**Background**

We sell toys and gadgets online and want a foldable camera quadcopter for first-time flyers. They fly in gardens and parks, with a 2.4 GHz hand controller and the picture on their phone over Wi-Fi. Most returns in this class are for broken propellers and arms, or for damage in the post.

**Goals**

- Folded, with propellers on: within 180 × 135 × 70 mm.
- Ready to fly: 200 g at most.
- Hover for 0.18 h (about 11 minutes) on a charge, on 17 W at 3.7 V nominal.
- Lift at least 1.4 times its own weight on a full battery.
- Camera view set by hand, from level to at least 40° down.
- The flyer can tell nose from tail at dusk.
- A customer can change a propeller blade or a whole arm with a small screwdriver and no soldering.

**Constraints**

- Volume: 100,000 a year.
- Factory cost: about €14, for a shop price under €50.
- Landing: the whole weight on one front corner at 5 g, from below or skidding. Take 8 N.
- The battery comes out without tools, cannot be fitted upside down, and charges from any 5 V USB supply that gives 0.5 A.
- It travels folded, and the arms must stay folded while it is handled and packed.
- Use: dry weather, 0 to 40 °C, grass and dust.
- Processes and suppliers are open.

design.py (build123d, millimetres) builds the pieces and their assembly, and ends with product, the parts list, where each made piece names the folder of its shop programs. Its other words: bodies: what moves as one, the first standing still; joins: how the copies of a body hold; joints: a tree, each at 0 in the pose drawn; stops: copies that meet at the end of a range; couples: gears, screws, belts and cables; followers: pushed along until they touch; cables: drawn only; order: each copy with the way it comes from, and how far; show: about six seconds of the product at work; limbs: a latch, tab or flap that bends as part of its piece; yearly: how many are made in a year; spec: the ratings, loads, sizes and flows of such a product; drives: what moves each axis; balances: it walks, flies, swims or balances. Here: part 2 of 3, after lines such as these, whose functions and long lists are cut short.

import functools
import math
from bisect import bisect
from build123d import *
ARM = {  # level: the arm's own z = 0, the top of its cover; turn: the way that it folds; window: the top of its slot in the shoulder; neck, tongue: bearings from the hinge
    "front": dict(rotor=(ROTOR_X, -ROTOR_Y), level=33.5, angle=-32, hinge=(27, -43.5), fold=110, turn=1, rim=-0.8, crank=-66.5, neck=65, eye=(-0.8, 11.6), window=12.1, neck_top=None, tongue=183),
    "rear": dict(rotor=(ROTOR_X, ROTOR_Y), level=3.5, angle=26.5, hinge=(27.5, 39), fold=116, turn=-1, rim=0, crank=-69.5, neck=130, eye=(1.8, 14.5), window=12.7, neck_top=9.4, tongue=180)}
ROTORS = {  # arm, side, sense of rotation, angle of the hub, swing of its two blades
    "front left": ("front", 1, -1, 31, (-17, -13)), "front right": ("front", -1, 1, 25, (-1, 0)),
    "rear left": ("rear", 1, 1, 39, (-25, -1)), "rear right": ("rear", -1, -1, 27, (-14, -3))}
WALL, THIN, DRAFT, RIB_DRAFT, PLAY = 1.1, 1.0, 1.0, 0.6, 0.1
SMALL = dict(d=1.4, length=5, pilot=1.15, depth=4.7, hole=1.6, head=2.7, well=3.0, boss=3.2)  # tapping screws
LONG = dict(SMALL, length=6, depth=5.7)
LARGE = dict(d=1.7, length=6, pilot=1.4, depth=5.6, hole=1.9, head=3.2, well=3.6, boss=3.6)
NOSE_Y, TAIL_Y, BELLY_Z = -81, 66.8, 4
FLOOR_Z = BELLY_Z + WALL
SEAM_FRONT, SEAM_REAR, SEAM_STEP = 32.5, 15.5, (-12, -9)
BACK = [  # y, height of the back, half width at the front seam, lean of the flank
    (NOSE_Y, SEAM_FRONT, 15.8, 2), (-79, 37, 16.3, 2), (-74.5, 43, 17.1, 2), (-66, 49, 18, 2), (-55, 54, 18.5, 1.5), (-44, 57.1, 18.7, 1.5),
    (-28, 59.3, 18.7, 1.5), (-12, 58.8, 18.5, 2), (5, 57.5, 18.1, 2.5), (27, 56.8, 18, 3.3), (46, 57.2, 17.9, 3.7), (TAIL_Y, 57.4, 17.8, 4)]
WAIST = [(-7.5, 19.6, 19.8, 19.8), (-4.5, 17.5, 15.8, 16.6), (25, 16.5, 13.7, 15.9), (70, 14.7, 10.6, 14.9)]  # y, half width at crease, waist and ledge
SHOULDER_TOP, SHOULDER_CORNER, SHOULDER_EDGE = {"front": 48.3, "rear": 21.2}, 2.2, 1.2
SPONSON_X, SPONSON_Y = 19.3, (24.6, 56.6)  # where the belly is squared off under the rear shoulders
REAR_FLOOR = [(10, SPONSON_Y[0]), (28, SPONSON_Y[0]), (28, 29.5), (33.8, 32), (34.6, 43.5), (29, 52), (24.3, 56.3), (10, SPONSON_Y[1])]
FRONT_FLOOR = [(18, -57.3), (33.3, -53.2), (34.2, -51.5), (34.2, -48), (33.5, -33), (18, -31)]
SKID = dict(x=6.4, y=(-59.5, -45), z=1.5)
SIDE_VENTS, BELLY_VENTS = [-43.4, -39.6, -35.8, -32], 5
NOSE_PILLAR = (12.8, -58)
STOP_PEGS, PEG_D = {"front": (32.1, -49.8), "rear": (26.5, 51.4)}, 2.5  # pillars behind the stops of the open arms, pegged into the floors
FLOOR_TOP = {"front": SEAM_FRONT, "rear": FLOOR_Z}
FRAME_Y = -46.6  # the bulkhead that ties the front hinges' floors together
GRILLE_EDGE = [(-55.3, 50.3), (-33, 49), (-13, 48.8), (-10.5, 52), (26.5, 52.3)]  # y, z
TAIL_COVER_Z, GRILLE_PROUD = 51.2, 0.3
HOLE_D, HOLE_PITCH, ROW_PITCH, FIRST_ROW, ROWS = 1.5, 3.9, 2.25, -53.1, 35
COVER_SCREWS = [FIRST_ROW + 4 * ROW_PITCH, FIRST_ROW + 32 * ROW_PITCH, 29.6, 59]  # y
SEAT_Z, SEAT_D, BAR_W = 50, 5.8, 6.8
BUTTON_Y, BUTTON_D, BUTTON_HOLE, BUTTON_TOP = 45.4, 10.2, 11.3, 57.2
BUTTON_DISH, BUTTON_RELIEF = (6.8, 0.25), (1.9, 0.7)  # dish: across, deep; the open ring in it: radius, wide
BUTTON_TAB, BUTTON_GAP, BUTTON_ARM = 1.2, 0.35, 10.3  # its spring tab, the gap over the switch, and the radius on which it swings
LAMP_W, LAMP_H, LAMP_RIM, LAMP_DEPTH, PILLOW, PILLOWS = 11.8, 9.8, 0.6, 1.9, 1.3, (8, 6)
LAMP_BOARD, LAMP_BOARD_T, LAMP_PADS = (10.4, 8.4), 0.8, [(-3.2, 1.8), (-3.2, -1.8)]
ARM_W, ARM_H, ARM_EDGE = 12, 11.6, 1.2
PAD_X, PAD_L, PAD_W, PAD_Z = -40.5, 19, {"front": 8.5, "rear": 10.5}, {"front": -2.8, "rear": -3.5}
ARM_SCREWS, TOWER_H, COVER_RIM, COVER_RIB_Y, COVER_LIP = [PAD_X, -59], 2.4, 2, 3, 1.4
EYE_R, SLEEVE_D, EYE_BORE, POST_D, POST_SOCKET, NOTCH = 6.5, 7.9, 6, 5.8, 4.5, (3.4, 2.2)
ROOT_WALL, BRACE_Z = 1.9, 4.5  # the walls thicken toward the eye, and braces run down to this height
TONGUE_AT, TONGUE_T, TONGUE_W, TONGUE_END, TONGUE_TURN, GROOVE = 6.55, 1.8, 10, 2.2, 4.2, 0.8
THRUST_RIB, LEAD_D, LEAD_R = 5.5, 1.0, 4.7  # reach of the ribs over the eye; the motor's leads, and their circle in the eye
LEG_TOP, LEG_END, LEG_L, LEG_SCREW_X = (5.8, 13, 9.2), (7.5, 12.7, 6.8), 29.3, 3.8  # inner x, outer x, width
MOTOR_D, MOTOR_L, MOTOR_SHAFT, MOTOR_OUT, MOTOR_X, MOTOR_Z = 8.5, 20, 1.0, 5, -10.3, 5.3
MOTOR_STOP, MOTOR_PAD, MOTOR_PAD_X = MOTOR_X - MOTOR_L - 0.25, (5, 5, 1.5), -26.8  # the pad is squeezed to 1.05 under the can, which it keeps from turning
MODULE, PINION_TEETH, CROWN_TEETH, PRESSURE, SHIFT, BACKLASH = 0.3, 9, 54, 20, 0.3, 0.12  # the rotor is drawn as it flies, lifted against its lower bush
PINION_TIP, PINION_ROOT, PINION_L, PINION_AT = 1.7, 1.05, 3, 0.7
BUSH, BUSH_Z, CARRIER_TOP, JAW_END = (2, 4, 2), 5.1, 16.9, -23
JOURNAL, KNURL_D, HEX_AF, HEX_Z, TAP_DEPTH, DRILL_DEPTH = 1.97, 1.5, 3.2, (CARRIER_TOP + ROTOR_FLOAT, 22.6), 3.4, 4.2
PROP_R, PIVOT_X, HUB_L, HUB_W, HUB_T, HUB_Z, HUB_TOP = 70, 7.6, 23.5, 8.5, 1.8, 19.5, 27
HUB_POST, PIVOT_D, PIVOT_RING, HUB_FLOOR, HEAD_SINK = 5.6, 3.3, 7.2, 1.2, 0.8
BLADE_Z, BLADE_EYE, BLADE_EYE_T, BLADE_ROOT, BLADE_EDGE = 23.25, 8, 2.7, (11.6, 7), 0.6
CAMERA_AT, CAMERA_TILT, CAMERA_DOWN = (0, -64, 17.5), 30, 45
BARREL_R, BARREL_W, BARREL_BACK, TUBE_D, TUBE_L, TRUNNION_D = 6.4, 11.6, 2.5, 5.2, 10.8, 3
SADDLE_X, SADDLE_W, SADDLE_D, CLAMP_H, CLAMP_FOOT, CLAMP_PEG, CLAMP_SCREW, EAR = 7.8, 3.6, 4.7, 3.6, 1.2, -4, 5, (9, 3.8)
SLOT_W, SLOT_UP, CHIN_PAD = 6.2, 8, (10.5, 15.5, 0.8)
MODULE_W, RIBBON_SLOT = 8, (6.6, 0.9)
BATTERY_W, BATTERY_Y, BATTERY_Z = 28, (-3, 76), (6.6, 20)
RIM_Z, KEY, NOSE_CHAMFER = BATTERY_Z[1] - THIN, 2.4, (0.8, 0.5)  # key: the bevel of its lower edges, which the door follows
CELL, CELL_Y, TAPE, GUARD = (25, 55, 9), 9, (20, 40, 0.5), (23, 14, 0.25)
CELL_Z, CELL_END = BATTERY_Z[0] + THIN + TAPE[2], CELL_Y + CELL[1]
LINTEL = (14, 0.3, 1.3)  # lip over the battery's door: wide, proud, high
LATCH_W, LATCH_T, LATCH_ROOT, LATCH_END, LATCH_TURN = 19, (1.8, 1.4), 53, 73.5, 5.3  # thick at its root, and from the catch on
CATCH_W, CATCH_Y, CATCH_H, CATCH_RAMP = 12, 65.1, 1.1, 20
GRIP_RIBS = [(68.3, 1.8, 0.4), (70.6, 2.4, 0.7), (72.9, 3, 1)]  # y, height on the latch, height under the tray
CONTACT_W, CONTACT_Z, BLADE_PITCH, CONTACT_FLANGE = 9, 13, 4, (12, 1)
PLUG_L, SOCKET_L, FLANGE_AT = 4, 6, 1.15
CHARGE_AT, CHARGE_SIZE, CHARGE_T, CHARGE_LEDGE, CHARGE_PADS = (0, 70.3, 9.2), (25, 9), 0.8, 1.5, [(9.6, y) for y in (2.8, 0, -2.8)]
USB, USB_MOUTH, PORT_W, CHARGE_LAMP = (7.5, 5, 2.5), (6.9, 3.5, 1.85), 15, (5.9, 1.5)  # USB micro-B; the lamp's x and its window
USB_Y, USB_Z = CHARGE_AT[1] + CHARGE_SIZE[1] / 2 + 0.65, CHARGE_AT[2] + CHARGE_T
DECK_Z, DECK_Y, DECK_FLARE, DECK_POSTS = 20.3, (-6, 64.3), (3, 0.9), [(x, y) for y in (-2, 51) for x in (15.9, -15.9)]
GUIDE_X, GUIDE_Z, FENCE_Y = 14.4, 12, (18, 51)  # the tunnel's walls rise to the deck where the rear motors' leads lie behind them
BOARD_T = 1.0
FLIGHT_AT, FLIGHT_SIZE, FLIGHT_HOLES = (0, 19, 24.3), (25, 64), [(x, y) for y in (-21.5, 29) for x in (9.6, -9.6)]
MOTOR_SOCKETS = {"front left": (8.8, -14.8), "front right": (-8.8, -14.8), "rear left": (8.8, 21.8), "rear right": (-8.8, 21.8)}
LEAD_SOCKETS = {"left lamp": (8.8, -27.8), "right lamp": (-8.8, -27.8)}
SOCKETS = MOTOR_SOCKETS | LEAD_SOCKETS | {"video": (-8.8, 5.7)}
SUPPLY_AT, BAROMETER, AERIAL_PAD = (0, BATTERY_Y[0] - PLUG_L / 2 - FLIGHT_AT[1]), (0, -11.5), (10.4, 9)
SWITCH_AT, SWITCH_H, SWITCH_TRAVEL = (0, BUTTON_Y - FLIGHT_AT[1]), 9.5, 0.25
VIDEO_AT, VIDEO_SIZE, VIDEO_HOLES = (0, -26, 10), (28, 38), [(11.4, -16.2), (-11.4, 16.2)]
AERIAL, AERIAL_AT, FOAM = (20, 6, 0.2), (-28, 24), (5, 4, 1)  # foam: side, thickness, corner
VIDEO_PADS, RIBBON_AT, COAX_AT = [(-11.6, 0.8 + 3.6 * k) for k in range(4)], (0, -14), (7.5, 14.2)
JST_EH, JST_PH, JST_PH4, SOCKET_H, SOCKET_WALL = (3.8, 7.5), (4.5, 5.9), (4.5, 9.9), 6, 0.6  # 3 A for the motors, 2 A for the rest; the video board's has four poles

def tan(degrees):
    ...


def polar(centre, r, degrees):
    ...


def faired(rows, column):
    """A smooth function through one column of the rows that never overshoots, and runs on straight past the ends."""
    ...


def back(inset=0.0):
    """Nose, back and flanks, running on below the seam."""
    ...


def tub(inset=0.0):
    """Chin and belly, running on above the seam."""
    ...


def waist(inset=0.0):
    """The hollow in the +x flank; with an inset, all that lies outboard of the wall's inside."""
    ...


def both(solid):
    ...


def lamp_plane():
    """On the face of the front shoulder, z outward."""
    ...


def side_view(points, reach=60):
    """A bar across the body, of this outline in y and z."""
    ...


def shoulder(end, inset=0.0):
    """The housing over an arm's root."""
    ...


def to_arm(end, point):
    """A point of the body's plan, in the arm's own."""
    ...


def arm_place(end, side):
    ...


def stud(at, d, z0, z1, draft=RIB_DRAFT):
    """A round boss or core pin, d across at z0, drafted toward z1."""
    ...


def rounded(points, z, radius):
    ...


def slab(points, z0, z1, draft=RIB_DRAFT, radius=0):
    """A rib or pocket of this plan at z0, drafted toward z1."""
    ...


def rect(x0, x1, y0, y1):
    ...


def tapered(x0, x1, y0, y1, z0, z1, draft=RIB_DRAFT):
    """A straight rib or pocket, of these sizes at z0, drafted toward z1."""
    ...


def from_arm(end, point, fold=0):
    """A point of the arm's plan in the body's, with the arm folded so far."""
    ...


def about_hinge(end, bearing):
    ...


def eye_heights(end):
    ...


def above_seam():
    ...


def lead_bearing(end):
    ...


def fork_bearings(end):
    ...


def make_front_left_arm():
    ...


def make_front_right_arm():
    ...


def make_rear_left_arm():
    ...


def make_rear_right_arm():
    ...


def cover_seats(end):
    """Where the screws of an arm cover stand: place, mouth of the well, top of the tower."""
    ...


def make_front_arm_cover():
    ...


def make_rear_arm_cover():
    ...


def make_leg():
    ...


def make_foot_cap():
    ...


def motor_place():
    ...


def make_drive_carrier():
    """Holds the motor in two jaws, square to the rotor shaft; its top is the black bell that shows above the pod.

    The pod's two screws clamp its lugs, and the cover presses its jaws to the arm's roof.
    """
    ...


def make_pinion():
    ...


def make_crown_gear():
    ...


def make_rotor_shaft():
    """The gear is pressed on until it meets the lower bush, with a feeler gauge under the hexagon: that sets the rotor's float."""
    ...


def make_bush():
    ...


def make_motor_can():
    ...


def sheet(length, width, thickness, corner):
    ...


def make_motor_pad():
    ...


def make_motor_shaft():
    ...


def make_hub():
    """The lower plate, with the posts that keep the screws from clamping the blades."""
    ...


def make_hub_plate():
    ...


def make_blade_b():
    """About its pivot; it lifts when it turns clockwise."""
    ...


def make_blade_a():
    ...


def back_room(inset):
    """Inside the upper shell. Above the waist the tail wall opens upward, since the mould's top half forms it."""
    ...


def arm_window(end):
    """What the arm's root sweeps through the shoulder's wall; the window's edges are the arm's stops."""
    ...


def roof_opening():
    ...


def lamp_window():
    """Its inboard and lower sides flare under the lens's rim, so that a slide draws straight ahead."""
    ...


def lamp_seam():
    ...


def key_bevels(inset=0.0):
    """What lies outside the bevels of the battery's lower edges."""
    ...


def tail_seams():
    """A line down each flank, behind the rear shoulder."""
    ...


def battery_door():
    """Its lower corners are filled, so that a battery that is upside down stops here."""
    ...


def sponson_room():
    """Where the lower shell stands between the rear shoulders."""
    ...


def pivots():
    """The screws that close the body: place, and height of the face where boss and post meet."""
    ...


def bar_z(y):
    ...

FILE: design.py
def tongue(end):
    """The detent spring, which hangs from the shoulder's ceiling."""
    root, tip = SHOULDER_TOP[end] - WALL + 0.2, eye_heights(end)[0] + TONGUE_END
    groove = [(TONGUE_AT, GROOVE), (TONGUE_AT + GROOVE, 0), (TONGUE_AT, -GROOVE)]
    return slab(rect(TONGUE_AT, TONGUE_AT + TONGUE_T, -TONGUE_W / 2, TONGUE_W / 2) + groove, root, tip).moved(about_hinge(end, ARM[end]["tongue"]))


@functools.cache
def make_upper_shell():
    with BuildPart() as shell:
        add(back())
        add(above_seam(), mode=Mode.INTERSECT)
        add(both(waist()) + tail_seams(), mode=Mode.SUBTRACT)
        add([s for end in ARM for s in both(shoulder(end))])
        add(back_room(WALL), mode=Mode.SUBTRACT)
        add([s for end in ARM for s in both(shoulder(end, WALL))], mode=Mode.SUBTRACT)
        for end, at in STOP_PEGS.items():
            floor = FLOOR_TOP[end]
            pillar = stud(at, PEG_D + 0.2, floor, SHOULDER_TOP[end] - WALL + 0.1, -RIB_DRAFT) & shoulder(end, WALL / 2)
            add(both(pillar.solid()) + both(stud(at, PEG_D, floor, floor - WALL, 2)))
        add(sponson_room(), mode=Mode.SUBTRACT)
        add(tapered(-LINTEL[0] / 2, LINTEL[0] / 2, TAIL_Y - 0.6, TAIL_Y + LINTEL[1], DECK_Z, DECK_Z + LINTEL[2]))
        add([roof_opening(), battery_door(), *both(lamp_window()), *both(lamp_seam())], mode=Mode.SUBTRACT)
        add([s for end in ARM for s in both(arm_window(end))], mode=Mode.SUBTRACT)
        add(both(tapered(17.3, 18.6, -37, SEAM_STEP[0] - 0.4, SHOULDER_TOP["front"] - WALL + 0.2, SEAM_FRONT)))  # the flank runs on behind the front arm's root
        for y in COVER_SCREWS:  # cross bars with the seats of the covers' screws
            z = bar_z(y)
            half = 17.9 if y < SEAM_STEP[0] else faired(WAIST[1:], 2)(y) - WALL / 2
            add([tapered(-half, half, y - BAR_W / 2, y + BAR_W / 2, z + 0.05, z + WALL - 0.05, 0), stud((0, y), SEAT_D + 0.2, z + WALL / 2, SEAT_Z)])
            add([stud((0, y), LARGE["well"] + 0.2, z, SEAT_Z - WALL), stud((0, y), LARGE["hole"], SEAT_Z, SEAT_Z - 2)], mode=Mode.SUBTRACT)
        for end in ARM:  # ribs that brace the hinge's boss and hold the eye down, and the detent
            ceiling, z = SHOULDER_TOP[end] - WALL + 0.2, eye_heights(end)[1] + PLAY
            add([s for turn in (45, 135) for s in both(tapered(-THRUST_RIB, THRUST_RIB, -0.5, 0.5, ceiling, z).moved(about_hinge(end, turn)))] + both(tongue(end)))
        for (at, z), top in zip(pivots(), (SHOULDER_TOP["front"] - WALL / 2, SHOULDER_TOP["rear"] - WALL / 2, None)):
            boss = stud(at, LARGE["boss"] - 0.1, z, top or 56, -RIB_DRAFT)
            add(both(boss if top else (boss & back(WALL / 2)).solid()))
            add(both(stud(at, LARGE["pilot"], z, z + LARGE["depth"])), mode=Mode.SUBTRACT)
    return shell.part


def perforations():
    half = faired([(y, w - tan(lean) * (top - 4 - SEAM_FRONT)) for y, top, w, lean in BACK], 1)
    rows = [(FIRST_ROW + k * ROW_PITCH, 9 - k % 2) for k in range(ROWS)]
    return [((n - (count - 1) / 2) * HOLE_PITCH * half(y) / half(-40), y) for y, count in rows for n in range(count)]


def grille_rim():
    (y0, z0), *middle, (y1, z1) = GRILLE_EDGE
    return [(y0 + 0.15, z0 + 0.05), *((y - 0.05, z + 0.05) for y, z in middle), (y1 - 0.1, z1 + 0.05)]


@functools.cache
def make_perforated_cover():
    screws, rim = [(0, y) for y in COVER_SCREWS[:2]], grille_rim()
    with BuildPart() as cover:
        add(back(-GRILLE_PROUD))
        add(side_view([(rim[0][0], 70), *rim, (rim[-1][0], 70)]), mode=Mode.INTERSECT)
        add(back(THIN - GRILLE_PROUD).cut(*(stud(at, LARGE["boss"] - 0.2, SEAT_Z, 62, -RIB_DRAFT) for at in screws)), mode=Mode.SUBTRACT)
        add([stud(at, LARGE["boss"] - 0.2, SEAT_Z, 54, -RIB_DRAFT) for at in screws])
        add([stud(at, LARGE["pilot"], SEAT_Z, 62) for at in screws], mode=Mode.SUBTRACT)  # the pilots show as two of the holes
        add([stud(at, HOLE_D + 0.2, 46, 62) for at in perforations() if all(math.dist(at, s) > 1 for s in screws)], mode=Mode.SUBTRACT)
    return cover.part


def tail_zone():
    y, z = GRILLE_EDGE[-1][0] + 0.25, TAIL_COVER_Z + 0.05
    return side_view([(y, 70), (y, z), (80, z), (80, 70)])


@functools.cache
def make_tail_cover():
    """The back behind the perforated cover; a piece of its own, since no core would draw past the waist"""
    bosses = [((0, COVER_SCREWS[2]), SEAT_Z + BUTTON_TAB), ((0, COVER_SCREWS[3]), SEAT_Z)]
    with BuildPart() as cover:
        add(back())
        add(tail_zone(), mode=Mode.INTERSECT)
        add(back(WALL), mode=Mode.SUBTRACT)
        add([stud(at, LARGE["boss"], BUTTON_TOP - 0.8, z) for at, z in bosses])
        add([stud(at, LARGE["pilot"], z, SEAT_Z + LARGE["depth"]) for at, z in bosses], mode=Mode.SUBTRACT)
        add([stud((0, BUTTON_Y), BUTTON_HOLE, 58, 54, DRAFT), stud((0, BUTTON_Y), BUTTON_D + 2.4, BUTTON_TOP + 0.3, BUTTON_TOP - 0.8, 45)], mode=Mode.SUBTRACT)
    return cover.part


def make_power_button():
    """A cup on a spring tab, with a stem down to the switch."""
    at, eye = (0, BUTTON_Y), COVER_SCREWS[2]
    with BuildPart() as button:
        add(stud(at, BUTTON_D + 0.1, SEAT_Z, BUTTON_TOP))
        fillet(button.edges().group_by(Axis.Z)[-1], 0.5)
        add(stud(at, BUTTON_DISH[0], BUTTON_TOP, BUTTON_TOP - BUTTON_DISH[1], 40), mode=Mode.SUBTRACT)
        with BuildSketch(Plane((*at, BUTTON_TOP - BUTTON_DISH[1]))):
            SlotArc(Edge.make_circle(BUTTON_RELIEF[0], start_angle=130, end_angle=410), BUTTON_RELIEF[1])
            with Locations((0, BUTTON_RELIEF[0] * 2 / 3)):
                SlotCenterToCenter(BUTTON_RELIEF[0], BUTTON_RELIEF[1], rotation=90)
        extrude(amount=BUTTON_DISH[1])
        with BuildSketch(Plane.XY.offset(SEAT_Z)):  # tab
            Polygon(*rect(-1.5, 1.5, eye, BUTTON_Y), align=None)
            with Locations((0, eye)):
                Circle(2.4)
                Circle(LARGE["hole"] / 2, mode=Mode.SUBTRACT)
        extrude(amount=BUTTON_TAB)
        add(stud(at, BUTTON_D - 2 * THIN, SEAT_Z, BUTTON_TOP - 1.25), mode=Mode.SUBTRACT)
        add(stud(at, 2.8, BUTTON_TOP - 1, FLIGHT_AT[2] + BOARD_T + SWITCH_H + BUTTON_GAP))
    return button.part


def make_headlight_lens():
    with BuildPart() as lens:
        add(slab(rect(-LAMP_W / 2, LAMP_W / 2, -LAMP_H / 2, LAMP_H / 2), 0, THIN, 10, 0.6))
        w, h = LAMP_W / 2 - LAMP_RIM, LAMP_H / 2 - LAMP_RIM
        add(tapered(-w, w, -h, h, 0, -LAMP_DEPTH))  # collar that enters the window and carries the board
        add(tapered(THIN - w, w - THIN, THIN - h, h - THIN, -LAMP_DEPTH, 0), mode=Mode.SUBTRACT)
        with GridLocations(PILLOW, PILLOW, *PILLOWS):
            add(tapered(-0.6, 0.6, -0.6, 0.6, THIN, THIN + 0.6, 15) & Solid.make_sphere(1.3, Plane.XZ).moved(Pos(0, 0, THIN - 0.9)))
    return lens.part


def board(size, thickness, holes=(), corner=2):
    with BuildPart() as bare:
        with BuildSketch():
            RectangleRounded(*size, corner)
            if holes:
                with Locations(*holes):
                    Circle(SMALL["hole"] / 2, mode=Mode.SUBTRACT)
        extrude(amount=thickness)
    return bare.part


def make_headlight_board():
    return board(LAMP_BOARD, LAMP_BOARD_T, corner=0.6)


# ---------------------------------------------------------------- lower shell and what it carries

def camera_place(tilt):
    return Pos(*CAMERA_AT) * Rot(90 + tilt, 0, 0)


def lens_slot():
    """The fan in which the lens tube swings; its lower end is the stop."""
    low = CAMERA_DOWN - math.degrees(math.asin((SLOT_W - TUBE_D - 0.3) / 2 / 8.5))
    with BuildPart() as slot:
        with BuildSketch(Plane(CAMERA_AT, (0, 1, 0), (1, 0, 0))):
            Polygon((0, 0), polar((0, 0), 17, 180 - SLOT_UP), polar((0, 0), 17, 180 + low), align=None)
        extrude(amount=SLOT_W / 2 + 0.05, both=True)
        with Locations(camera_place(-SLOT_UP), camera_place(low)):
            with Locations((0, 0, 4)):
                Cylinder(SLOT_W / 2, 13, align=(Align.CENTER, Align.CENTER, Align.MIN))
    return slot.part


def saddle_bore():
    """The trunnion's bearing, with a groove for its friction ring."""
    return stud((0, 0), TRUNNION_D + 2 * PLAY, -2, 2, 0).fuse(stud((0, 0), SADDLE_D, -0.65, 0.65, 0)).rotate(Axis.Y, 90)


def chin_pad():
    w, h, proud = CHIN_PAD
    frustum = slab(rect(-w / 2 - 2.1, w / 2 + 2.1, -h / 2 - 2.1, h / 2 + 2.1), 6.3, 12.5, 35, 5.6).moved(camera_place(32) * Pos(0, 3.4, 0))
    return frustum & tub(-proud)


def sponson(inset=0.0):
    """Its sides stand on the rear floors, so outside they are drafted upward."""
    x, y0, y1, draw = SPONSON_X - inset, SPONSON_Y[0] + inset - 0.2, SPONSON_Y[1] - inset + 0.2, 0.12
    foot = x - draw if inset else x + draw
    return Solid.make_loft([rounded(rect(-x, x, y0, y1), SEAM_REAR + inset, 0), rounded(rect(-foot, foot, y0 + draw, y1 - draw), BELLY_Z + inset, 0)], ruled=True)


def skid(inset=0.0):
    return slab(rect(inset - SKID["x"] - 0.5, SKID["x"] + 0.5 - inset, SKID["y"][0] - 0.5 + inset, SKID["y"][1] - inset), FLOOR_Z + 2, SKID["z"] + inset, 5, 2 - inset)


def side_vents():
    return [s for y in SIDE_VENTS for s in both(tapered(14.8, 21, y - 1, y + 1, 0, 10.2, DRAFT))]


def screw_wells():
    return [s for at, z in pivots() for s in both(stud(at, LARGE["well"] - 0.1, z - WALL, 0, -RIB_DRAFT))]


def lead_gaps():
    y = ARM["rear"]["hinge"][1]
    return both(tapered(16.5, 20.5, y - 7.5, y + 7.5, SEAM_REAR + 1, FLOOR_Z, DRAFT))


def video_posts():
    return [(VIDEO_AT[0] + s * x, VIDEO_AT[1] + y) for s in (1, -1) for x, y in VIDEO_HOLES]


def rear_floor():
    """Its front tab is the stop of the folded arm."""
    a = ARM["rear"]
    x = to_arm("rear", a["hinge"])[0]
    stop = [from_arm("rear", (x + run, -ARM_W / 2 + 0.02), a["fold"]) for run in (14.4, 9.5)]
    return slab([REAR_FLOOR[0], *stop, *REAR_FLOOR[3:]], BELLY_Z, FLOOR_Z, 0)


def plug_flange():
    """The y of its two faces."""
    return (BATTERY_Y[0] - FLANGE_AT - CONTACT_FLANGE[1], BATTERY_Y[0] - FLANGE_AT)


def plug_seat():
    """The notch in the bulkhead, and the groove that holds the plug's flange against push and pull."""
    (y0, y1), body, flange = plug_flange(), CONTACT_W / 2 + PLAY, CONTACT_FLANGE[0] / 2 + PLAY
    return [tapered(-body, body, y0 - 2, BATTERY_Y[0] + 1, CONTACT_Z - PLAY, DECK_Z + 1, -RIB_DRAFT), tapered(-flange, flange, y0 - 0.05, y1 + 0.05, CONTACT_Z - 1 - PLAY, DECK_Z + 1, -RIB_DRAFT)]


@functools.cache
def make_lower_shell():
    _, camera_y, camera_z = CAMERA_AT
    bulkhead = BATTERY_Y[0] - WALL
    with BuildPart() as shell:
        add(tub())
        add(above_seam(), mode=Mode.SUBTRACT)
        add([sponson(), skid(), chin_pad()])
        add([tub(WALL), skid(WALL), sponson(WALL)], mode=Mode.SUBTRACT)
        add([*side_vents(), *lead_gaps(), battery_door(), lens_slot()], mode=Mode.SUBTRACT)
        add(both(rear_floor()) + both(slab(FRONT_FLOOR, SEAM_FRONT - WALL, SEAM_FRONT, 0)))
        for end in ARM:  # hinge posts on their thrust rings
            at, (low, high) = ARM[end]["hinge"], eye_heights(end)
            add(both(stud(at, SLEEVE_D, low - 0.3, low - 0.05)) + both(stud(at, POST_D, low - 0.3, high - 0.3)))
        standing = [  # all that stands on the curved belly, on the +x side
            stud(NOSE_PILLAR, POST_D, SEAM_FRONT, 2, -RIB_DRAFT),
            tapered(SADDLE_X - SADDLE_W / 2, SADDLE_X + SADDLE_W / 2, camera_y + CLAMP_PEG - 1.5, camera_y + CLAMP_SCREW + 1.8, camera_z, 2, -RIB_DRAFT),
            tapered(BARREL_W / 2 - 1.2, SADDLE_X, camera_y + 6.6, camera_y + EAR[0] + 0.5, camera_z - EAR[1] / 2, 2, -RIB_DRAFT),
            tapered(7.5, 8.5, BATTERY_Y[0] - 0.5, TAIL_Y - 1, BATTERY_Z[0] - PLAY, 2, -RIB_DRAFT),
            *(stud(at, SMALL["boss"], DECK_Z, 2, -RIB_DRAFT) for at in DECK_POSTS[::2]),
            *(tapered(GUIDE_X + 0.3, 20, y - 0.45, y + 0.45, SEAM_REAR - 0.3, 2, -RIB_DRAFT) for y in (DECK_POSTS[0][1], *FENCE_Y)),
            *(tapered(GUIDE_X, GUIDE_X + 0.9, *span, z, 2, -RIB_DRAFT) for span, z in (((BATTERY_Y[0] - 0.5, TAIL_Y), GUIDE_Z), (FENCE_Y, DECK_Z))),
            tapered(CONTACT_W / 2 + PLAY, CONTACT_FLANGE[0] / 2 + 1.3, plug_flange()[0] - 1.3, bulkhead + 0.5, DECK_Z, 2, -RIB_DRAFT)]  # takes the plug's flange
        standing = [s for one in standing for s in both(one)] + [stud(at, SMALL["boss"], VIDEO_AT[2], 2, -RIB_DRAFT) for at in video_posts()]
        standing += [tapered(-15.5, 15.5, bulkhead + 0.05, BATTERY_Y[0] - 0.05, DECK_Z, 2, -RIB_DRAFT), tapered(-20, 20, FRAME_Y - THIN / 2, FRAME_Y + THIN / 2, SEAM_FRONT, 2, -RIB_DRAFT)]
        add(standing[0].fuse(*standing[1:]) & tub(WALL / 2).fuse(sponson(WALL / 2), skid(WALL / 2)))
        add(plug_seat(), mode=Mode.SUBTRACT)
        add(screw_wells() + [s for end, at in STOP_PEGS.items() for s in both(stud(at, PEG_D + 2 * PLAY, FLOOR_TOP[end], FLOOR_TOP[end] - WALL, 2))], mode=Mode.SUBTRACT)
        for at, z in pivots():
            add(both(stud(at, LARGE["boss"] + 0.05, z, z + POST_SOCKET + 1, -1)) + both(stud(at, LARGE["hole"], z, z - 2)), mode=Mode.SUBTRACT)
        add(both(saddle_bore().moved(Pos(SADDLE_X, camera_y, camera_z))), mode=Mode.SUBTRACT)
        pilots = [(at, DECK_Z) for at in DECK_POSTS] + [(at, VIDEO_AT[2]) for at in video_posts()[:2]] + [((s * SADDLE_X, camera_y + CLAMP_SCREW), camera_z) for s in (1, -1)]
        add([stud(at, SMALL["pilot"], z, z - SMALL["depth"]) for at, z in pilots] + both(stud((SADDLE_X, camera_y + CLAMP_PEG), 1.3, camera_z, camera_z - 1.6)), mode=Mode.SUBTRACT)
        with BuildSketch(Plane.XY.offset(FLOOR_Z + 0.2)):  # air for the video board
            with Locations((0, VIDEO_AT[1] + 2)):
                with GridLocations(3.6, 0, BELLY_VENTS, 1):
                    SlotOverall(20, 1.6, rotation=90)
        extrude(amount=-2, mode=Mode.SUBTRACT)
    return shell.part


def deck_flare(z, half):
    (run, rise), y = DECK_FLARE, DECK_Y[1]
    return side_view([(y - run, z), (y, z), (y, z + rise)], half)


def make_battery_deck():
    """Roofs the battery's tunnel and carries the flight board"""
    top, half = DECK_Z + THIN, BATTERY_W / 2 + 0.3
    bosses = [(FLIGHT_AT[0] + x, FLIGHT_AT[1] + y) for x, y in FLIGHT_HOLES]
    with BuildPart() as deck:
        with BuildSketch(Plane.XY.offset(DECK_Z)):
            Polygon(*rect(-half, half, *DECK_Y), align=None)
            with Locations(*[(0, y) for _, y in DECK_POSTS[::2]]):
                SlotOverall(2 * DECK_POSTS[0][0] + SMALL["boss"], 4.4)
            with Locations(*[(x + math.copysign(1.5, x), y) for x, y in DECK_POSTS]):  # the ears are forks
                SlotCenterToCenter(3, SMALL["hole"], mode=Mode.SUBTRACT)
            with Locations((0, 23)):
                with GridLocations(8.6, 8.6, 3, 5):
                    Circle(3, mode=Mode.SUBTRACT)
        extrude(amount=THIN)
        add(deck_flare(top, half))  # the rear edge turns up, to lead the battery in
        add(deck_flare(DECK_Z, half + 1), mode=Mode.SUBTRACT)
        plug, catch = CONTACT_FLANGE[0] / 2 + 0.3, CATCH_W / 2 + 0.5  # notches for these two
        add([tapered(-x, x, *span, DECK_Z, FLIGHT_AT[2], 0) for x, span in ((plug, (DECK_Y[0], BATTERY_Y[0] + 5)), (catch, (catch_toe() - 0.3, DECK_Y[1])))], mode=Mode.SUBTRACT)
        add([stud(at, SMALL["boss"], top, FLIGHT_AT[2]) for at in bosses])
        add([stud(at, SMALL["pilot"], FLIGHT_AT[2], DECK_Z) for at in bosses], mode=Mode.SUBTRACT)
    return deck.part


def make_flight_board():
    return board(FLIGHT_SIZE, BOARD_T, FLIGHT_HOLES)


def make_video_board():
    return board(VIDEO_SIZE, BOARD_T, VIDEO_HOLES)


def make_aerial():
    return sheet(*AERIAL, 0.5)


def make_barometer_pad():
    return sheet(FOAM[0], *FOAM)


def wire_socket(w, length):
    with BuildPart() as socket:
        Box(w, length, SOCKET_H, align=(Align.CENTER, Align.CENTER, Align.MIN))
        with Locations((0, 0, 1.5)):
            Box(w - 2 * SOCKET_WALL - 0.03, length - 2 * SOCKET_WALL, SOCKET_H, align=(Align.CENTER, Align.CENTER, Align.MIN), mode=Mode.SUBTRACT)
            with Locations((w / 2 - 0.25, 0, 0)):  # keyway
                Box(1.2, 1.1, 5, align=(Align.CENTER, Align.CENTER, Align.MIN), mode=Mode.SUBTRACT)
    return socket.part


def wire_plug(w, length):
    with BuildPart() as plug:
        with Locations((0, 0, 1.5)):
            Box(w - 2 * SOCKET_WALL, length - 2 * SOCKET_WALL, SOCKET_H, align=(Align.CENTER, Align.CENTER, Align.MIN))
            with Locations((w / 2 - 0.45, 0, 0.5)):  # key
                Box(0.8, 1, 5, align=(Align.CENTER, Align.CENTER, Align.MIN))
        with Locations((0, 0, SOCKET_H + 1.3)):
            Box(w, length, 1)  # grip
    return plug.part


def make_motor_socket():
    return wire_socket(*JST_EH)


def make_motor_plug():
    return wire_plug(*JST_EH)


def make_lead_socket():
    return wire_socket(*JST_PH)


def make_lead_plug():
    return wire_plug(*JST_PH)


def make_video_socket():
    return wire_socket(*JST_PH4)


def make_video_plug():
    return wire_plug(*JST_PH4)


def make_switch_body():
    with BuildPart() as body:
        Box(6, 6, 3.5, align=(Align.CENTER, Align.CENTER, Align.MIN))
        with Locations((0, 0, 0.15)):
            with GridLocations(7.4, 4.5, 2, 2):
                Box(1.6, 0.7, 0.3)  # terminals
        with Locations((0, 0, 3.5)):
            Hole(1.85, 0.8 + SWITCH_TRAVEL)
    return body.part


def make_switch_plunger():
    with BuildPart() as plunger:
        with Locations((0, 0, SWITCH_H)):
            Cylinder(1.75, SWITCH_H - 2.7, align=(Align.CENTER, Align.CENTER, Align.MAX))
        chamfer(plunger.edges().group_by(Axis.Z)[-1], 0.15)
    return plunger.part


# ---------------------------------------------------------------- camera

def make_lens_housing():
    """z is the line of sight."""
    cheek, pocket = BARREL_W / 2, MODULE_W / 2 + PLAY
    with BuildPart() as housing:
        with BuildSketch(Plane.XY):
            Polygon((-cheek, 0), (cheek, 0), (cheek - 0.2, BARREL_R), (0.2 - cheek, BARREL_R), align=None)
        revolve(axis=Axis.X)
        add(tapered(-10, 10, -10, 10, -BARREL_BACK, -10, 0), mode=Mode.SUBTRACT)
        add([stud((0, 0), TUBE_D, TUBE_L, 3, -3), *both(tapered(cheek - 1.5, cheek - 0.15, -EAR[1] / 2 - 0.05, EAR[1] / 2 + 0.05, -1, -EAR[0]))])  # the ears are the stop at level
        with Locations(Rot(0, 90, 0)):
            Cylinder(TRUNNION_D / 2, 2 * SADDLE_X + SADDLE_W)
        add([tapered(-pocket - 0.05, pocket + 0.05, -pocket - 0.05, pocket + 0.05, -BARREL_BACK, 2.2), stud((0, 0), 7.2, 2.2, 3.8), stud((0, 0), 3.5, 3, TUBE_L + 1)], mode=Mode.SUBTRACT)
        add(tapered(-RIBBON_SLOT[0] / 2, RIBBON_SLOT[0] / 2, 0, BARREL_R + 1, -BARREL_BACK, RIBBON_SLOT[1] - BARREL_BACK, 3), mode=Mode.SUBTRACT)  # the ribbon leaves upward
    return housing.part


def make_camera_module():
    with BuildPart() as module:
        with Locations((0, 0, 2.2)):
            Box(MODULE_W, MODULE_W, 4, align=(Align.CENTER, Align.CENTER, Align.MAX))
            Cylinder(3.5, 1.4, align=(Align.CENTER, Align.CENTER, Align.MIN))  # M7 lens barrel
            Cylinder(1.6, TUBE_L - 2.7, align=(Align.CENTER, Align.CENTER, Align.MIN))
        fillet(module.edges().group_by(Axis.Z)[-1], 0.8)
    return module.part


def make_camera_clamp():
    """About the trunnion's axis"""
    half = SADDLE_W / 2
    with BuildPart() as clamp:
        add([tapered(-half, half, CLAMP_PEG - 1.3, CLAMP_SCREW + 1.8, 0, CLAMP_FOOT), tapered(0.02 - half, half - 0.02, -3.4, 3.4, 0, CLAMP_H), stud((0, CLAMP_PEG), 1.2, 0, -1.3, 3)])
        add(saddle_bore(), mode=Mode.SUBTRACT)
        with Locations((0, CLAMP_SCREW, CLAMP_FOOT)):
            Hole(SMALL["hole"] / 2 - 0.05)
    return clamp.part


def make_friction_ring():
    with BuildPart() as ring:
        Torus(TRUNNION_D / 2 + 0.5, 0.5)
    return ring.part


# ---------------------------------------------------------------- battery module

def tray_plan(inset=0.0):
    return rect(inset - BATTERY_W / 2, BATTERY_W / 2 - inset, BATTERY_Y[0] + inset, BATTERY_Y[1] - inset)


def socket_flange():
    """The y of its two faces."""
    return (BATTERY_Y[0] + FLANGE_AT, BATTERY_Y[0] + FLANGE_AT + CONTACT_FLANGE[1])


def tray_room():
    """The hollow, the socket's notch, and the notch that the lid closes over the charging socket and its lamp."""
    front, rear = BATTERY_Y
    notch = lambda x, width, y, z: tapered(x - width / 2, x + width / 2, y - 1.5, y + 1.5, z, RIM_Z + 1, -RIB_DRAFT)
    return [slab(tray_plan(THIN), RIM_Z, BATTERY_Z[0] + THIN, RIB_DRAFT, 1).cut(*key_bevels(THIN)), notch(0, CONTACT_W + 2 * PLAY, front, CONTACT_Z),
            notch(0, PORT_W, rear, USB_Z + USB[2]), notch(0, USB[0] + 2 * PLAY, rear, USB_Z - PLAY), notch(*CHARGE_LAMP, rear, USB_Z + USB[2] - CHARGE_LAMP[1])]

def make_battery_tray():
    floor, inner = BATTERY_Z[0] + THIN / 2, BATTERY_W / 2 - THIN / 2
    rib = (CONTACT_W / 2 + 0.25, CONTACT_FLANGE[0] / 2)
    with BuildPart() as tray:
        add(slab(tray_plan(), RIM_Z, BATTERY_Z[0], RIB_DRAFT, 2))
        fillet(tray.edges().group_by(Axis.Z)[0], 1.4)
        add(key_bevels() + tray_room(), mode=Mode.SUBTRACT)
        add(both(tapered(*rib, socket_flange()[1] + 0.15, CELL_Y - 3, RIM_Z, floor, -RIB_DRAFT)))  # they take the push on the socket's flange
        add(both(tapered(*rib, BATTERY_Y[0] + THIN / 2, socket_flange()[1] + 1, CONTACT_Z - 1, floor, -RIB_DRAFT)))
        partition = tapered(-inner, inner, CELL_END + 0.4, CELL_END + 1.3, CELL_Z + CELL[2], floor, -RIB_DRAFT)  # shields the cell's end, and stops the latch
        lead_gap = tapered(CELL[0] / 2 - 1.5, BATTERY_W, CELL_END, CELL_END + 2, CELL_Z + CELL[2] - 2, RIM_Z, -RIB_DRAFT)
        ledges = both(tapered(CHARGE_SIZE[0] / 2 - CHARGE_LEDGE, inner, CELL_END + 1, BATTERY_Y[1] - THIN, CHARGE_AT[2], floor, -RIB_DRAFT))
        add(partition.fuse(*ledges).cut(lead_gap, *key_bevels(THIN / 2)))
        add([tapered(-LATCH_W / 2, LATCH_W / 2, y - 0.6, y + 0.6, BATTERY_Z[0], BATTERY_Z[0] - high, 8) for y, _, high in GRIP_RIBS])
    return tray.part


def catch_toe():
    return CATCH_Y - 0.6 - CATCH_H / tan(CATCH_RAMP)


def make_battery_lid():
    """Its tongue catches behind the tail wall. A thumb on the ribs outside frees it with 4 N, and draws the battery against a finger on the tray's ribs."""
    top, (front, rear), half, edge = BATTERY_Z[1], BATTERY_Y, LATCH_W / 2, BATTERY_W / 2 - THIN - 0.15
    root, tip = (top - t for t in LATCH_T)
    with BuildPart() as lid:
        add(slab(tray_plan(), RIM_Z, top, DRAFT, 2))
        add(side_view([(front, top - NOSE_CHAMFER[1]), (front + NOSE_CHAMFER[0], top), (front, top)]), mode=Mode.SUBTRACT)
        add(side_view([(LATCH_ROOT - 7, RIM_Z), (LATCH_ROOT - 4, root), (LATCH_ROOT + 2, root), (CELL_END, tip), (LATCH_END, tip), (LATCH_END, RIM_Z)], edge - THIN / 2))
        with BuildSketch(Plane.XY.offset(root)):  # the slit round the tongue
            Polygon(*rect(-half - 1, half + 1, LATCH_ROOT, LATCH_END + 1), align=None)
            Polygon(*rect(-half, half, LATCH_ROOT, LATCH_END), align=None, mode=Mode.SUBTRACT)
            with GridLocations(LATCH_W + 1, 0, 2, 1):
                with Locations((0, LATCH_ROOT)):
                    Circle(0.5)
        extrude(amount=LATCH_T[0], mode=Mode.SUBTRACT)
        add(both(tapered(edge - THIN, edge, 3, LATCH_END, RIM_Z, RIM_Z - 0.9)))  # tongues that locate it for welding
        add(both(tapered(edge - 1.3, edge - PLAY, CHARGE_AT[1] - 1.5, CHARGE_AT[1] + 1.5, RIM_Z, USB_Z)))  # posts that hold the charge board down
        add(tapered(-PORT_W / 2, PORT_W / 2, rear - WALL, rear, RIM_Z, USB_Z + USB[2]))
        add(side_view([(catch_toe(), top), (CATCH_Y, top), (CATCH_Y, top + CATCH_H), (CATCH_Y - 0.6, top + CATCH_H)], CATCH_W / 2))
        add([tapered(0.5 - half, half - 0.5, y - 0.6, y + 0.6, top, top + high, 2) for y, high, _ in GRIP_RIBS])
    return lid.part


def make_cell():
    with BuildPart() as cell:
        Box(*CELL, align=(Align.CENTER, Align.MIN, Align.MIN))
        fillet(cell.edges().filter_by(Axis.Y), 2.5)
    return cell.part


def make_cell_tape():
    return sheet(*TAPE, 1)


def make_cell_guard():
    """Lies on the cell under the latch's slits."""
    return sheet(*GUARD, 1)


def make_charge_board():
    return board(CHARGE_SIZE, CHARGE_T, corner=1)


def make_charge_socket():
    """USB micro-B, about the lower edge of its mouth."""
    with BuildPart() as socket:
        Box(*USB, align=(Align.CENTER, Align.MAX, Align.MIN))
        with Locations((0, 0, USB[2] / 2)):
            Box(*USB_MOUTH, align=(Align.CENTER, Align.MAX, Align.CENTER), mode=Mode.SUBTRACT)
            with Locations((0, -0.8, 0.3)):
                Box(5, 3, 0.6, align=(Align.CENTER, Align.MAX, Align.CENTER))  # carries the contacts
    return socket.part


def contact_body(span, top, flange, flange_top):
    half = CONTACT_FLANGE[0] / 2
    return [tapered(-CONTACT_W / 2, CONTACT_W / 2, *span, CONTACT_Z, top, 0), tapered(-half, half, *flange, CONTACT_Z - 1, flange_top, 0)]


def blade_places():
    return [(s * BLADE_PITCH / 2, BATTERY_Y[0], CONTACT_Z + 3) for s in (1, -1)]


def make_battery_socket():
    """Its flange lies between the tray's wall and two ribs, under the lid."""
    with BuildPart() as socket:
        add(contact_body((BATTERY_Y[0], BATTERY_Y[0] + SOCKET_L), RIM_Z, socket_flange(), RIM_Z))
        with Locations(*blade_places()):
            Box(0.7, 10, 3.2, mode=Mode.SUBTRACT)
    return socket.part


def make_battery_plug():
    """Soldered under the flight board; its flange slides down into the bulkhead's groove."""
    with BuildPart() as plug:
        add(contact_body((BATTERY_Y[0] - PLUG_L, BATTERY_Y[0]), FLIGHT_AT[2], plug_flange(), DECK_Z))
        with Locations(*blade_places()):
            Box(0.6, 4.6, 3, align=(Align.CENTER, Align.MIN, Align.CENTER))
    return plug.part


# ---------------------------------------------------------------- screws

def pan_screw(d, length, head, height, point):
    with BuildPart() as screw:
        with BuildSketch(Plane.XZ):
            with BuildLine():
                Polyline((head / 3, height), (0, height), (0, -length), (point[0] / 2, -length), (d / 2, point[1] - length), (d / 2, 0), (head / 2, 0), (head / 2, height / 2))
                TangentArc((head / 2, height / 2), (head / 3, height), tangent=(0, 1))
            make_face()
        revolve(axis=Axis.Z)
        with BuildSketch(Plane.XY.offset(height)):
            Rectangle(d, d / 4)
            Rectangle(d / 4, d)
        extrude(amount=-0.7 * height, mode=Mode.SUBTRACT)
    return screw.part


def make_tapping_screw(size):
    return pan_screw(size["d"], size["length"], size["head"], 0.83 * size["d"], (0.3, 0.8 * size["d"]))


def make_hub_screw():
    return pan_screw(1.6, 4, 3.2, 1.3, (1.2, 0.2))


# ---------------------------------------------------------------- places

SIDES = {"left": 1, "right": -1}
UPSIDE_DOWN = Rot(180, 0, 0)


def rotor_place(name):
    end, side, _, angle, _ = ROTORS[name]
    return Pos(arm_place(end, side).position) * Rot(0, 0, angle)


def blade_place(name, k):
    return rotor_place(name) * Rot(0, 0, 180 * k) * Pos(PIVOT_X, 0, BLADE_Z) * Rot(0, 0, ROTORS[name][4][k])


def lamp_place(side):
    plane = lamp_plane()
    flip = lambda v: (side * v.X, v.Y, v.Z)
    return Plane(flip(plane.origin), flip(plane.x_dir), flip(plane.z_dir)).location


def on_flight_board(at):
    return Pos(*FLIGHT_AT) * Pos(*at, BOARD_T)


def socket_place(at):
    return on_flight_board(at) * Rot(0, 0, 180 * (at[1] < 0))


def aerial_place():
    """On the inside of the lower shell's left flank."""
    flank = min(tub(WALL).faces(), key=lambda face: face.distance_to((30, *AERIAL_AT)))
    at = flank.closest_points((17.5, *AERIAL_AT))[0]
    inward = -flank.normal_at(at)
    return Plane(at, inward.cross(Vector(0, 0, 1)), inward).location


def saddle_place(side):
    return Pos(*CAMERA_AT) * Pos(side * SADDLE_X, 0, 0)


def spot(place, point=(0, 0, 0)):
    return [round(v, 3) for v in (place * Pos(*point)).position]


def way(place, direction):
    return [round(v, 5) for v in (place * Pos(*direction)).position - place.position]


ARMS = [arm_place(end, side) for end, side, *_ in ROTORS.values()]
HUBS = [rotor_place(name) for name in ROTORS]

if __name__ == "__main__":
    front_cover, rear_cover, leg, foot_cap = make_front_arm_cover(), make_rear_arm_cover(), make_leg(), make_foot_cap()
    carrier, bush, shaft, crown_gear, pinion, can, motor_shaft = make_drive_carrier(), make_bush(), make_rotor_shaft(), make_crown_gear(), make_pinion(), make_motor_can(), make_motor_shaft()
    hub, hub_plate, blade_a, blade_b = make_hub(), make_hub_plate(), make_blade_a(), make_blade_b()
    lens, lamp_board, clamp, ring, motor_pad = make_headlight_lens(), make_headlight_board(), make_camera_clamp(), make_friction_ring(), make_motor_pad()
    motor_socket, motor_plug, lead_socket, lead_plug = make_motor_socket(), make_motor_plug(), make_lead_socket(), make_lead_plug()
    small_screw, long_screw, large_screw, hub_screw = make_tapping_screw(SMALL), make_tapping_screw(LONG), make_tapping_screw(LARGE), make_hub_screw()
    assembly = Compound(children=[
        Location() * make_lower_shell(),  # Lower shell-1
        Location() * make_upper_shell(),  # Upper shell-1
        Location() * make_perforated_cover(),  # Perforated cover-1
        Location() * make_tail_cover(),  # Tail cover-1
        Location() * make_power_button(),  # Power button-1
        *[lamp_place(s) * lens for s in SIDES.values()],  # Headlight lens
        *[lamp_place(s) * Pos(0, 0, -LAMP_DEPTH - LAMP_BOARD_T) * lamp_board for s in SIDES.values()],  # Headlight board
        *[Pos(0, y, SEAT_Z - WALL) * UPSIDE_DOWN * large_screw for y in COVER_SCREWS],  # Cover screw
        *[Pos(s * x, y, z - WALL) * UPSIDE_DOWN * large_screw for (x, y), z in pivots() for s in SIDES.values()],  # Body screw
        camera_place(CAMERA_TILT) * make_lens_housing(),  # Lens housing-1
        camera_place(CAMERA_TILT) * make_camera_module(),  # Camera module-1
        *[saddle_place(s) * Rot(0, 90, 0) * ring for s in SIDES.values()],  # Friction ring
        *[saddle_place(s) * clamp for s in SIDES.values()],  # Camera clamp
        *[saddle_place(s) * Pos(0, CLAMP_SCREW, CLAMP_FOOT) * small_screw for s in SIDES.values()],  # Clamp screw
        Pos(*VIDEO_AT) * make_video_board(),  # Video board-1
        *[Pos(*VIDEO_AT) * Pos(*at, BOARD_T) * small_screw for at in VIDEO_HOLES],  # Video board screw
        aerial_place() * make_aerial(),  # Aerial-1
        Location() * make_battery_plug(),  # Battery plug-1
        Location() * make_battery_deck(),  # Battery deck-1
        *[Pos(*at, DECK_Z + THIN) * small_screw for at in DECK_POSTS],  # Deck screw
        Pos(*FLIGHT_AT) * make_flight_board(),  # Flight board-1
        *[on_flight_board(at) * small_screw for at in FLIGHT_HOLES],  # Flight board screw
        on_flight_board(SWITCH_AT) * make_switch_body(),  # Switch body-1
        on_flight_board(SWITCH_AT) * make_switch_plunger(),  # Switch plunger-1
        on_flight_board(BAROMETER) * make_barometer_pad(),  # Barometer pad-1
        *[socket_place(at) * motor_socket for at in MOTOR_SOCKETS.values()],  # Motor socket
        *[socket_place(at) * motor_plug for at in MOTOR_SOCKETS.values()],  # Motor plug
        *[socket_place(at) * lead_socket for at in LEAD_SOCKETS.values()],  # Lead socket
        *[socket_place(at) * lead_plug for at in LEAD_SOCKETS.values()],  # Lead plug
        socket_place(SOCKETS["video"]) * make_video_socket(),  # Video socket-1
        socket_place(SOCKETS["video"]) * make_video_plug(),  # Video plug-1
        Location() * make_battery_tray(),  # Battery tray-1
        Location() * make_battery_lid(),  # Battery lid-1
        Pos(0, CELL_Y + CELL[1] / 2, BATTERY_Z[0] + THIN) * make_cell_tape(),  # Cell tape-1
        Pos(0, CELL_Y, CELL_Z) * make_cell(),  # Cell-1
        Pos(0, CELL_END - GUARD[1] / 2, CELL_Z + CELL[2]) * make_cell_guard(),  # Cell guard-1
        Location() * make_battery_socket(),  # Battery socket-1
        Pos(*CHARGE_AT) * make_charge_board(),  # Charge board-1
        Pos(0, USB_Y, USB_Z) * make_charge_socket(),  # Charge socket-1
        ARMS[0] * make_front_left_arm(),  # Front left arm-1
        ARMS[1] * make_front_right_arm(),  # Front right arm-1
        ARMS[2] * make_rear_left_arm(),  # Rear left arm-1
        ARMS[3] * make_rear_right_arm(),  # Rear right arm-1
        *[arm * front_cover for arm in ARMS[:2]],  # Front arm cover
        *[arm * rear_cover for arm in ARMS[2:]],  # Rear arm cover
        *[arm * Pos(*at, top - THIN) * UPSIDE_DOWN * long_screw for arm in ARMS for at, _, top in cover_seats("front")],  # Arm screw
        *[arm * leg for arm in ARMS[:2]],  # Leg
        *[arm * Pos(LEG_SCREW_X, 0, 0) * small_screw for arm in ARMS[:2]],  # Leg screw
        *[arm * foot_cap for arm in ARMS[:2]],  # Foot cap
        *[arm * carrier for arm in ARMS],  # Drive carrier
        *[arm * Pos(0, 0, z) * bush for arm in ARMS for z in (BUSH_Z, CARRIER_TOP - BUSH[2])],  # Bush
        *[arm * Pos(MOTOR_PAD_X, 0, 0) * motor_pad for arm in ARMS],  # Motor pad
        *[arm * motor_place() * can for arm in ARMS],  # Motor can
        *[arm * motor_place() * motor_shaft for arm in ARMS],  # Motor shaft
        *[arm * motor_place() * Pos(0, 0, PINION_AT) * pinion for arm in ARMS],  # Pinion
        *[arm * crown_gear for arm in ARMS],  # Crown gear
        *[place * shaft for place in HUBS],  # Rotor shaft
        *[place * hub for place in HUBS],  # Hub
        *[place * hub_plate for place in HUBS],  # Hub plate
        *[place * Pos(0, 0, HEX_Z[1] + HUB_FLOOR) * hub_screw for place in HUBS],  # Hub screw
        *[place * Pos(x, 0, HUB_TOP - HEAD_SINK) * large_screw for place in HUBS for x in (PIVOT_X, -PIVOT_X)],  # Pivot screw
        *[blade_place(name, k) * blade_a for name in ROTORS if ROTORS[name][2] > 0 for k in (0, 1)],  # Blade A
        *[blade_place(name, k) * blade_b for name in ROTORS if ROTORS[name][2] < 0 for k in (0, 1)],  # Blade B
    ])


# ---------------------------------------------------------------- how it moves and goes together

UP, DOWN = [0, 0, 1], [0, 0, -1]
BUTTON_TURN = round(math.degrees((BUTTON_GAP + SWITCH_TRAVEL) / BUTTON_ARM), 1)
GEAR_RATIO = CROWN_TEETH / PINION_TEETH
MOTOR_TORQUE, MOTOR_PEAK, MOTOR_RPM, GEAR_YIELD = 0.0009, 0.00155, 41000, 0.85  # N m, under load
THRUST, LANDING = 0.75, 8  # N: a rotor at 6,800 rpm on a full cell (it hovers at 5,000), and the whole craft on one leg at 5 g, from below or skidding


def copies(piece, count, group=0):
    return [f"{piece}-{group * count + k + 1}" for k in range(count)]


def put(what, come_from=None, travel=None):
    return {"put": what if isinstance(what, list) else [what], **({"from": come_from, "travel": travel} if come_from else {})}


def stowed(name):
    """Joint values at which a propeller lies folded along its arm."""
    end, side, _, angle, swing = ROTORS[name]
    inboard, heading = side * ARM[end]["turn"], ARM[end]["angle"] if side > 0 else 180 - ARM[end]["angle"]
    return {f"{name} rotor": (heading + 120 * inboard - angle + 180) % 360 - 180, f"{name} blade 1": 66 * inboard - swing[0], f"{name} blade 2": -106 * inboard - swing[1]}


def folded(name):
    end, side, *_ = ROTORS[name]
    return {f"{name} fold": side * ARM[end]["turn"] * ARM[end]["fold"]}


def cable(d, finish, *runs):
    """Runs of (body, points); at each point the cable heads midway between the directions from its predecessor and to its successor."""
    points = [(body, Vector(*p)) for body, run in runs for p in run]
    heading = lambda k: (points[min(k + 1, len(points) - 1)][1] - points[k][1]).normalized() + (points[k][1] - points[k - 1][1]).normalized() if 0 < k < len(points) - 1 else points[k or 1][1] - points[(k or 1) - 1][1]
    return {"d": d, "finish": finish, "through": [[body, [round(v, 2) for v in p], [round(v, 3) for v in heading(k).normalized()]] for k, (body, p) in enumerate(points)]}


def into_plug(socket, pole, toward):
    """The last bend of a lead that comes along the board and drops into its plug."""
    x, y, z = spot(socket_place(SOCKETS[socket]), (0, pole, SOCKET_H + 1.8))
    high = z + 3.6 + 0.5 * (y - FLIGHT_AT[1] - SOCKETS[socket][1]) * toward
    return [(x, y - 3.4 * toward, high), (x, y, z + 0.6), (x, y, z)]


def motor_lead(name, pole, finish):
    end, side, *_ = ROTORS[name]
    a = ARM[end]
    hinge, notch, z = to_arm(end, a["hinge"]), lead_bearing(end) - a["angle"], a["eye"][0] + (NOTCH[1] + LEAD_D * pole) / 2
    first, last = (bearing - a["angle"] for bearing in fork_bearings(end))
    run = [(MOTOR_X - MOTOR_L + 0.4, 1.7 * pole, MOTOR_Z), (MOTOR_X - MOTOR_L - 1, 1.8 * pole, MOTOR_Z), (PAD_X + 5, 2.2 * pole, BRACE_Z - 1.2), (PAD_X, 3.4 * pole, BRACE_Z - 1.5),
           (ARM_SCREWS[1], 3.4 * pole, BRACE_Z - 1.5), (a["crank"] - 2, 0.6 * pole, z + 0.5)]
    run += [(*polar(hinge, r, bearing), z) for r, bearing in ((LEAD_R + 0.3, first - 25), *((LEAD_R, first + (last - first) * k / 3) for k in range(4)), (5.1, notch - 12), (7.6, notch + 5))]
    z += a["level"]
    if end == "front":
        loop = [(17.5, -39.6, z), (13, -45.5, z + 0.6), (9 + 0.6 * pole, -41, z + 1), (11.5 + 0.6 * pole, -20, 36), (11.9 + 0.6 * pole, -7, 36.4), *into_plug(name, pole, 1)]
    else:  # its slack lies behind the tunnel's wall
        y = 43.5 + 0.6 * pole
        loop = [(19.5, 33.5, z), (16.9, 37.5, z + 0.5), (16.5, y, 12), (16.2, y, 20.6), (13.5, y + 1, 24.9), (11.9, y + 4, 31), (9.8, y + 3.5, 35.6), *into_plug(name, pole, -1)]
    return cable(LEAD_D, finish, (f"{name} arm", [spot(arm_place(end, side), (x, side * y, h)) for x, y, h in run]), ("frame", [(side * abs(x), y, h) for x, y, h in loop]))


def video_lead(k, finish):
    pole, on_board = 2 * k - 3, lambda z: spot(Pos(*VIDEO_AT), (*VIDEO_PADS[3 - k], z))
    beside = [(x + 0.45 * pole, y, z) for x, y, z in ((-10.5, -19, 24), (-4.5, -15, 33), (-4, -6, 35), (-5, 12, 36))]
    return cable(0.8, finish, ("frame", [on_board(BOARD_T), on_board(5), *beside, *into_plug("video", pole, 1)]))


def charge_lead(k, finish):
    """From the cell's protection board along its upper edge to the charge board."""
    x, z = ((12.5, 17), (11.9, 16.9), (12.5, 16.3))[k]
    to_board = [spot(Pos(*CHARGE_AT), (*CHARGE_PADS[k], h)) for h in (4.5 - k, CHARGE_T)]
    return cable(0.6, finish, ("battery", [(7, CELL_Y, z - 1), (7.5, CELL_Y - 1.5, z - 1), (x - 2, CELL_Y - 3, z - 0.5), (x, CELL_Y, z), (x, CELL_Y + 3, z), (x, CELL_END - 3, z), (x - 0.2, CELL_END + 1.5, z - 0.2), *to_board]))


def lamp_lead(name, side, pole, finish):
    x, y = LAMP_PADS[pole < 0]
    back_face = -LAMP_DEPTH - LAMP_BOARD_T
    start = [spot(lamp_place(side), (x, y, back_face)), spot(lamp_place(side), (x - 0.1, y, back_face - 0.4)), spot(lamp_place(side), (x - 2.4, y, back_face - 2))]
    z = start[-1][2]
    slack = [(side * (6 + pole / 2), y, h) for y, h in ((-38, 34), (-37, 22), (-30, 18), (-24, 23), (-22, 35))]  # lets the upper shell be laid aside
    return cable(0.6, finish, ("frame", [*start, (side * 14.5, -51.5, z), (side * 9, -45, z), *slack, *into_plug(f"{name} lamp", pole, 1)]))


bodies = {"frame": ["Lower shell-1"], "camera": ["Lens housing-1", "Camera module-1"], "switch": ["Switch plunger-1"],
          "battery": ["Battery tray-1", "Battery lid-1", "Cell-1", "Cell tape-1", "Cell guard-1", "Battery socket-1", "Charge board-1", "Charge socket-1"]}
joins = [["Camera module-1", "Lens housing-1", "glue"], ["Aerial-1", "Lower shell-1", "glue"], ["Switch body-1", "Flight board-1", "solder"],
         ["Barometer pad-1", "Flight board-1", "glue"],  # by its rim only, where it drapes over the sensor
         ["Battery lid-1", "Battery tray-1", "weld"],  # ultrasonic; the ridge that melts is left off the lid
         ["Cell tape-1", "Battery tray-1", "glue"], ["Cell-1", "Cell tape-1", "glue"], ["Cell guard-1", "Cell-1", "glue"], ["Charge socket-1", "Charge board-1", "solder"]]
sockets, plugs = ([f"Video {half}-1", *copies(f"Motor {half}", len(MOTOR_SOCKETS)), *copies(f"Lead {half}", len(LEAD_SOCKETS))] for half in ("socket", "plug"))
joins += [[copy, "Flight board-1", "solder"] for copy in (*sockets, "Battery plug-1")]
joins += [[*pair, "press"] for pair in zip(plugs, sockets)]  # the plugs hold by their friction locks and pull out by hand
joints = [
    {"name": "camera tilt", "type": "hinge", "on": "frame", "moves": "camera", "at": list(CAMERA_AT), "axis": [1, 0, 0], "range": [-CAMERA_TILT, CAMERA_DOWN - CAMERA_TILT], "holds_by": ["Friction ring-1", "Lens housing-1"]},
    {"name": "battery", "type": "slide", "on": "frame", "moves": "battery", "at": [0, BATTERY_Y[1], CONTACT_Z], "axis": [0, 1, 0], "range": [0, BATTERY_Y[1] - BATTERY_Y[0]], "comes_out": True,
     "after": {"battery latch": LATCH_TURN}, "holds_by": ["Battery lid-1", "Upper shell-1"]},
    {"name": "switch", "type": "slide", "on": "frame", "moves": "switch", "at": spot(on_flight_board(SWITCH_AT), (0, 0, SWITCH_H)), "axis": DOWN, "range": [0, SWITCH_TRAVEL]}]
stops = [{"joint": "camera tilt", "at": at, "between": ["Lens housing-1", "Lower shell-1"]} for at in joints[0]["range"]] + [{"joint": "battery", "at": 0, "between": ["Battery tray-1", "Lower shell-1"]}]
limbs = [
    {"name": "battery latch", "of": "Battery lid-1", "box": [[-LATCH_W / 2 - 0.4, LATCH_ROOT + 0.1, BATTERY_Z[1] - 2.5], [LATCH_W / 2 + 0.4, LATCH_END + 0.4, BATTERY_Z[1] + 4]],
     "at": [0, LATCH_ROOT + 0.1, BATTERY_Z[1] - LATCH_T[0] / 2], "axis": [-1, 0, 0], "range": [0, LATCH_TURN]},
    {"name": "power button", "of": "Power button-1", "box": [[-6, BUTTON_Y - BUTTON_ARM, 30], [6, BUTTON_Y + 6, 60]], "at": [0, BUTTON_Y - BUTTON_ARM, SEAT_Z + BUTTON_TAB / 2], "axis": [-1, 0, 0], "range": [0, BUTTON_TURN]}]
followers = [{"joint": "switch", "between": ["Switch plunger-1", "power button"], "toward": -1}]
couples, drives, cables, arm_steps, propeller_steps = [], [], [], [], []
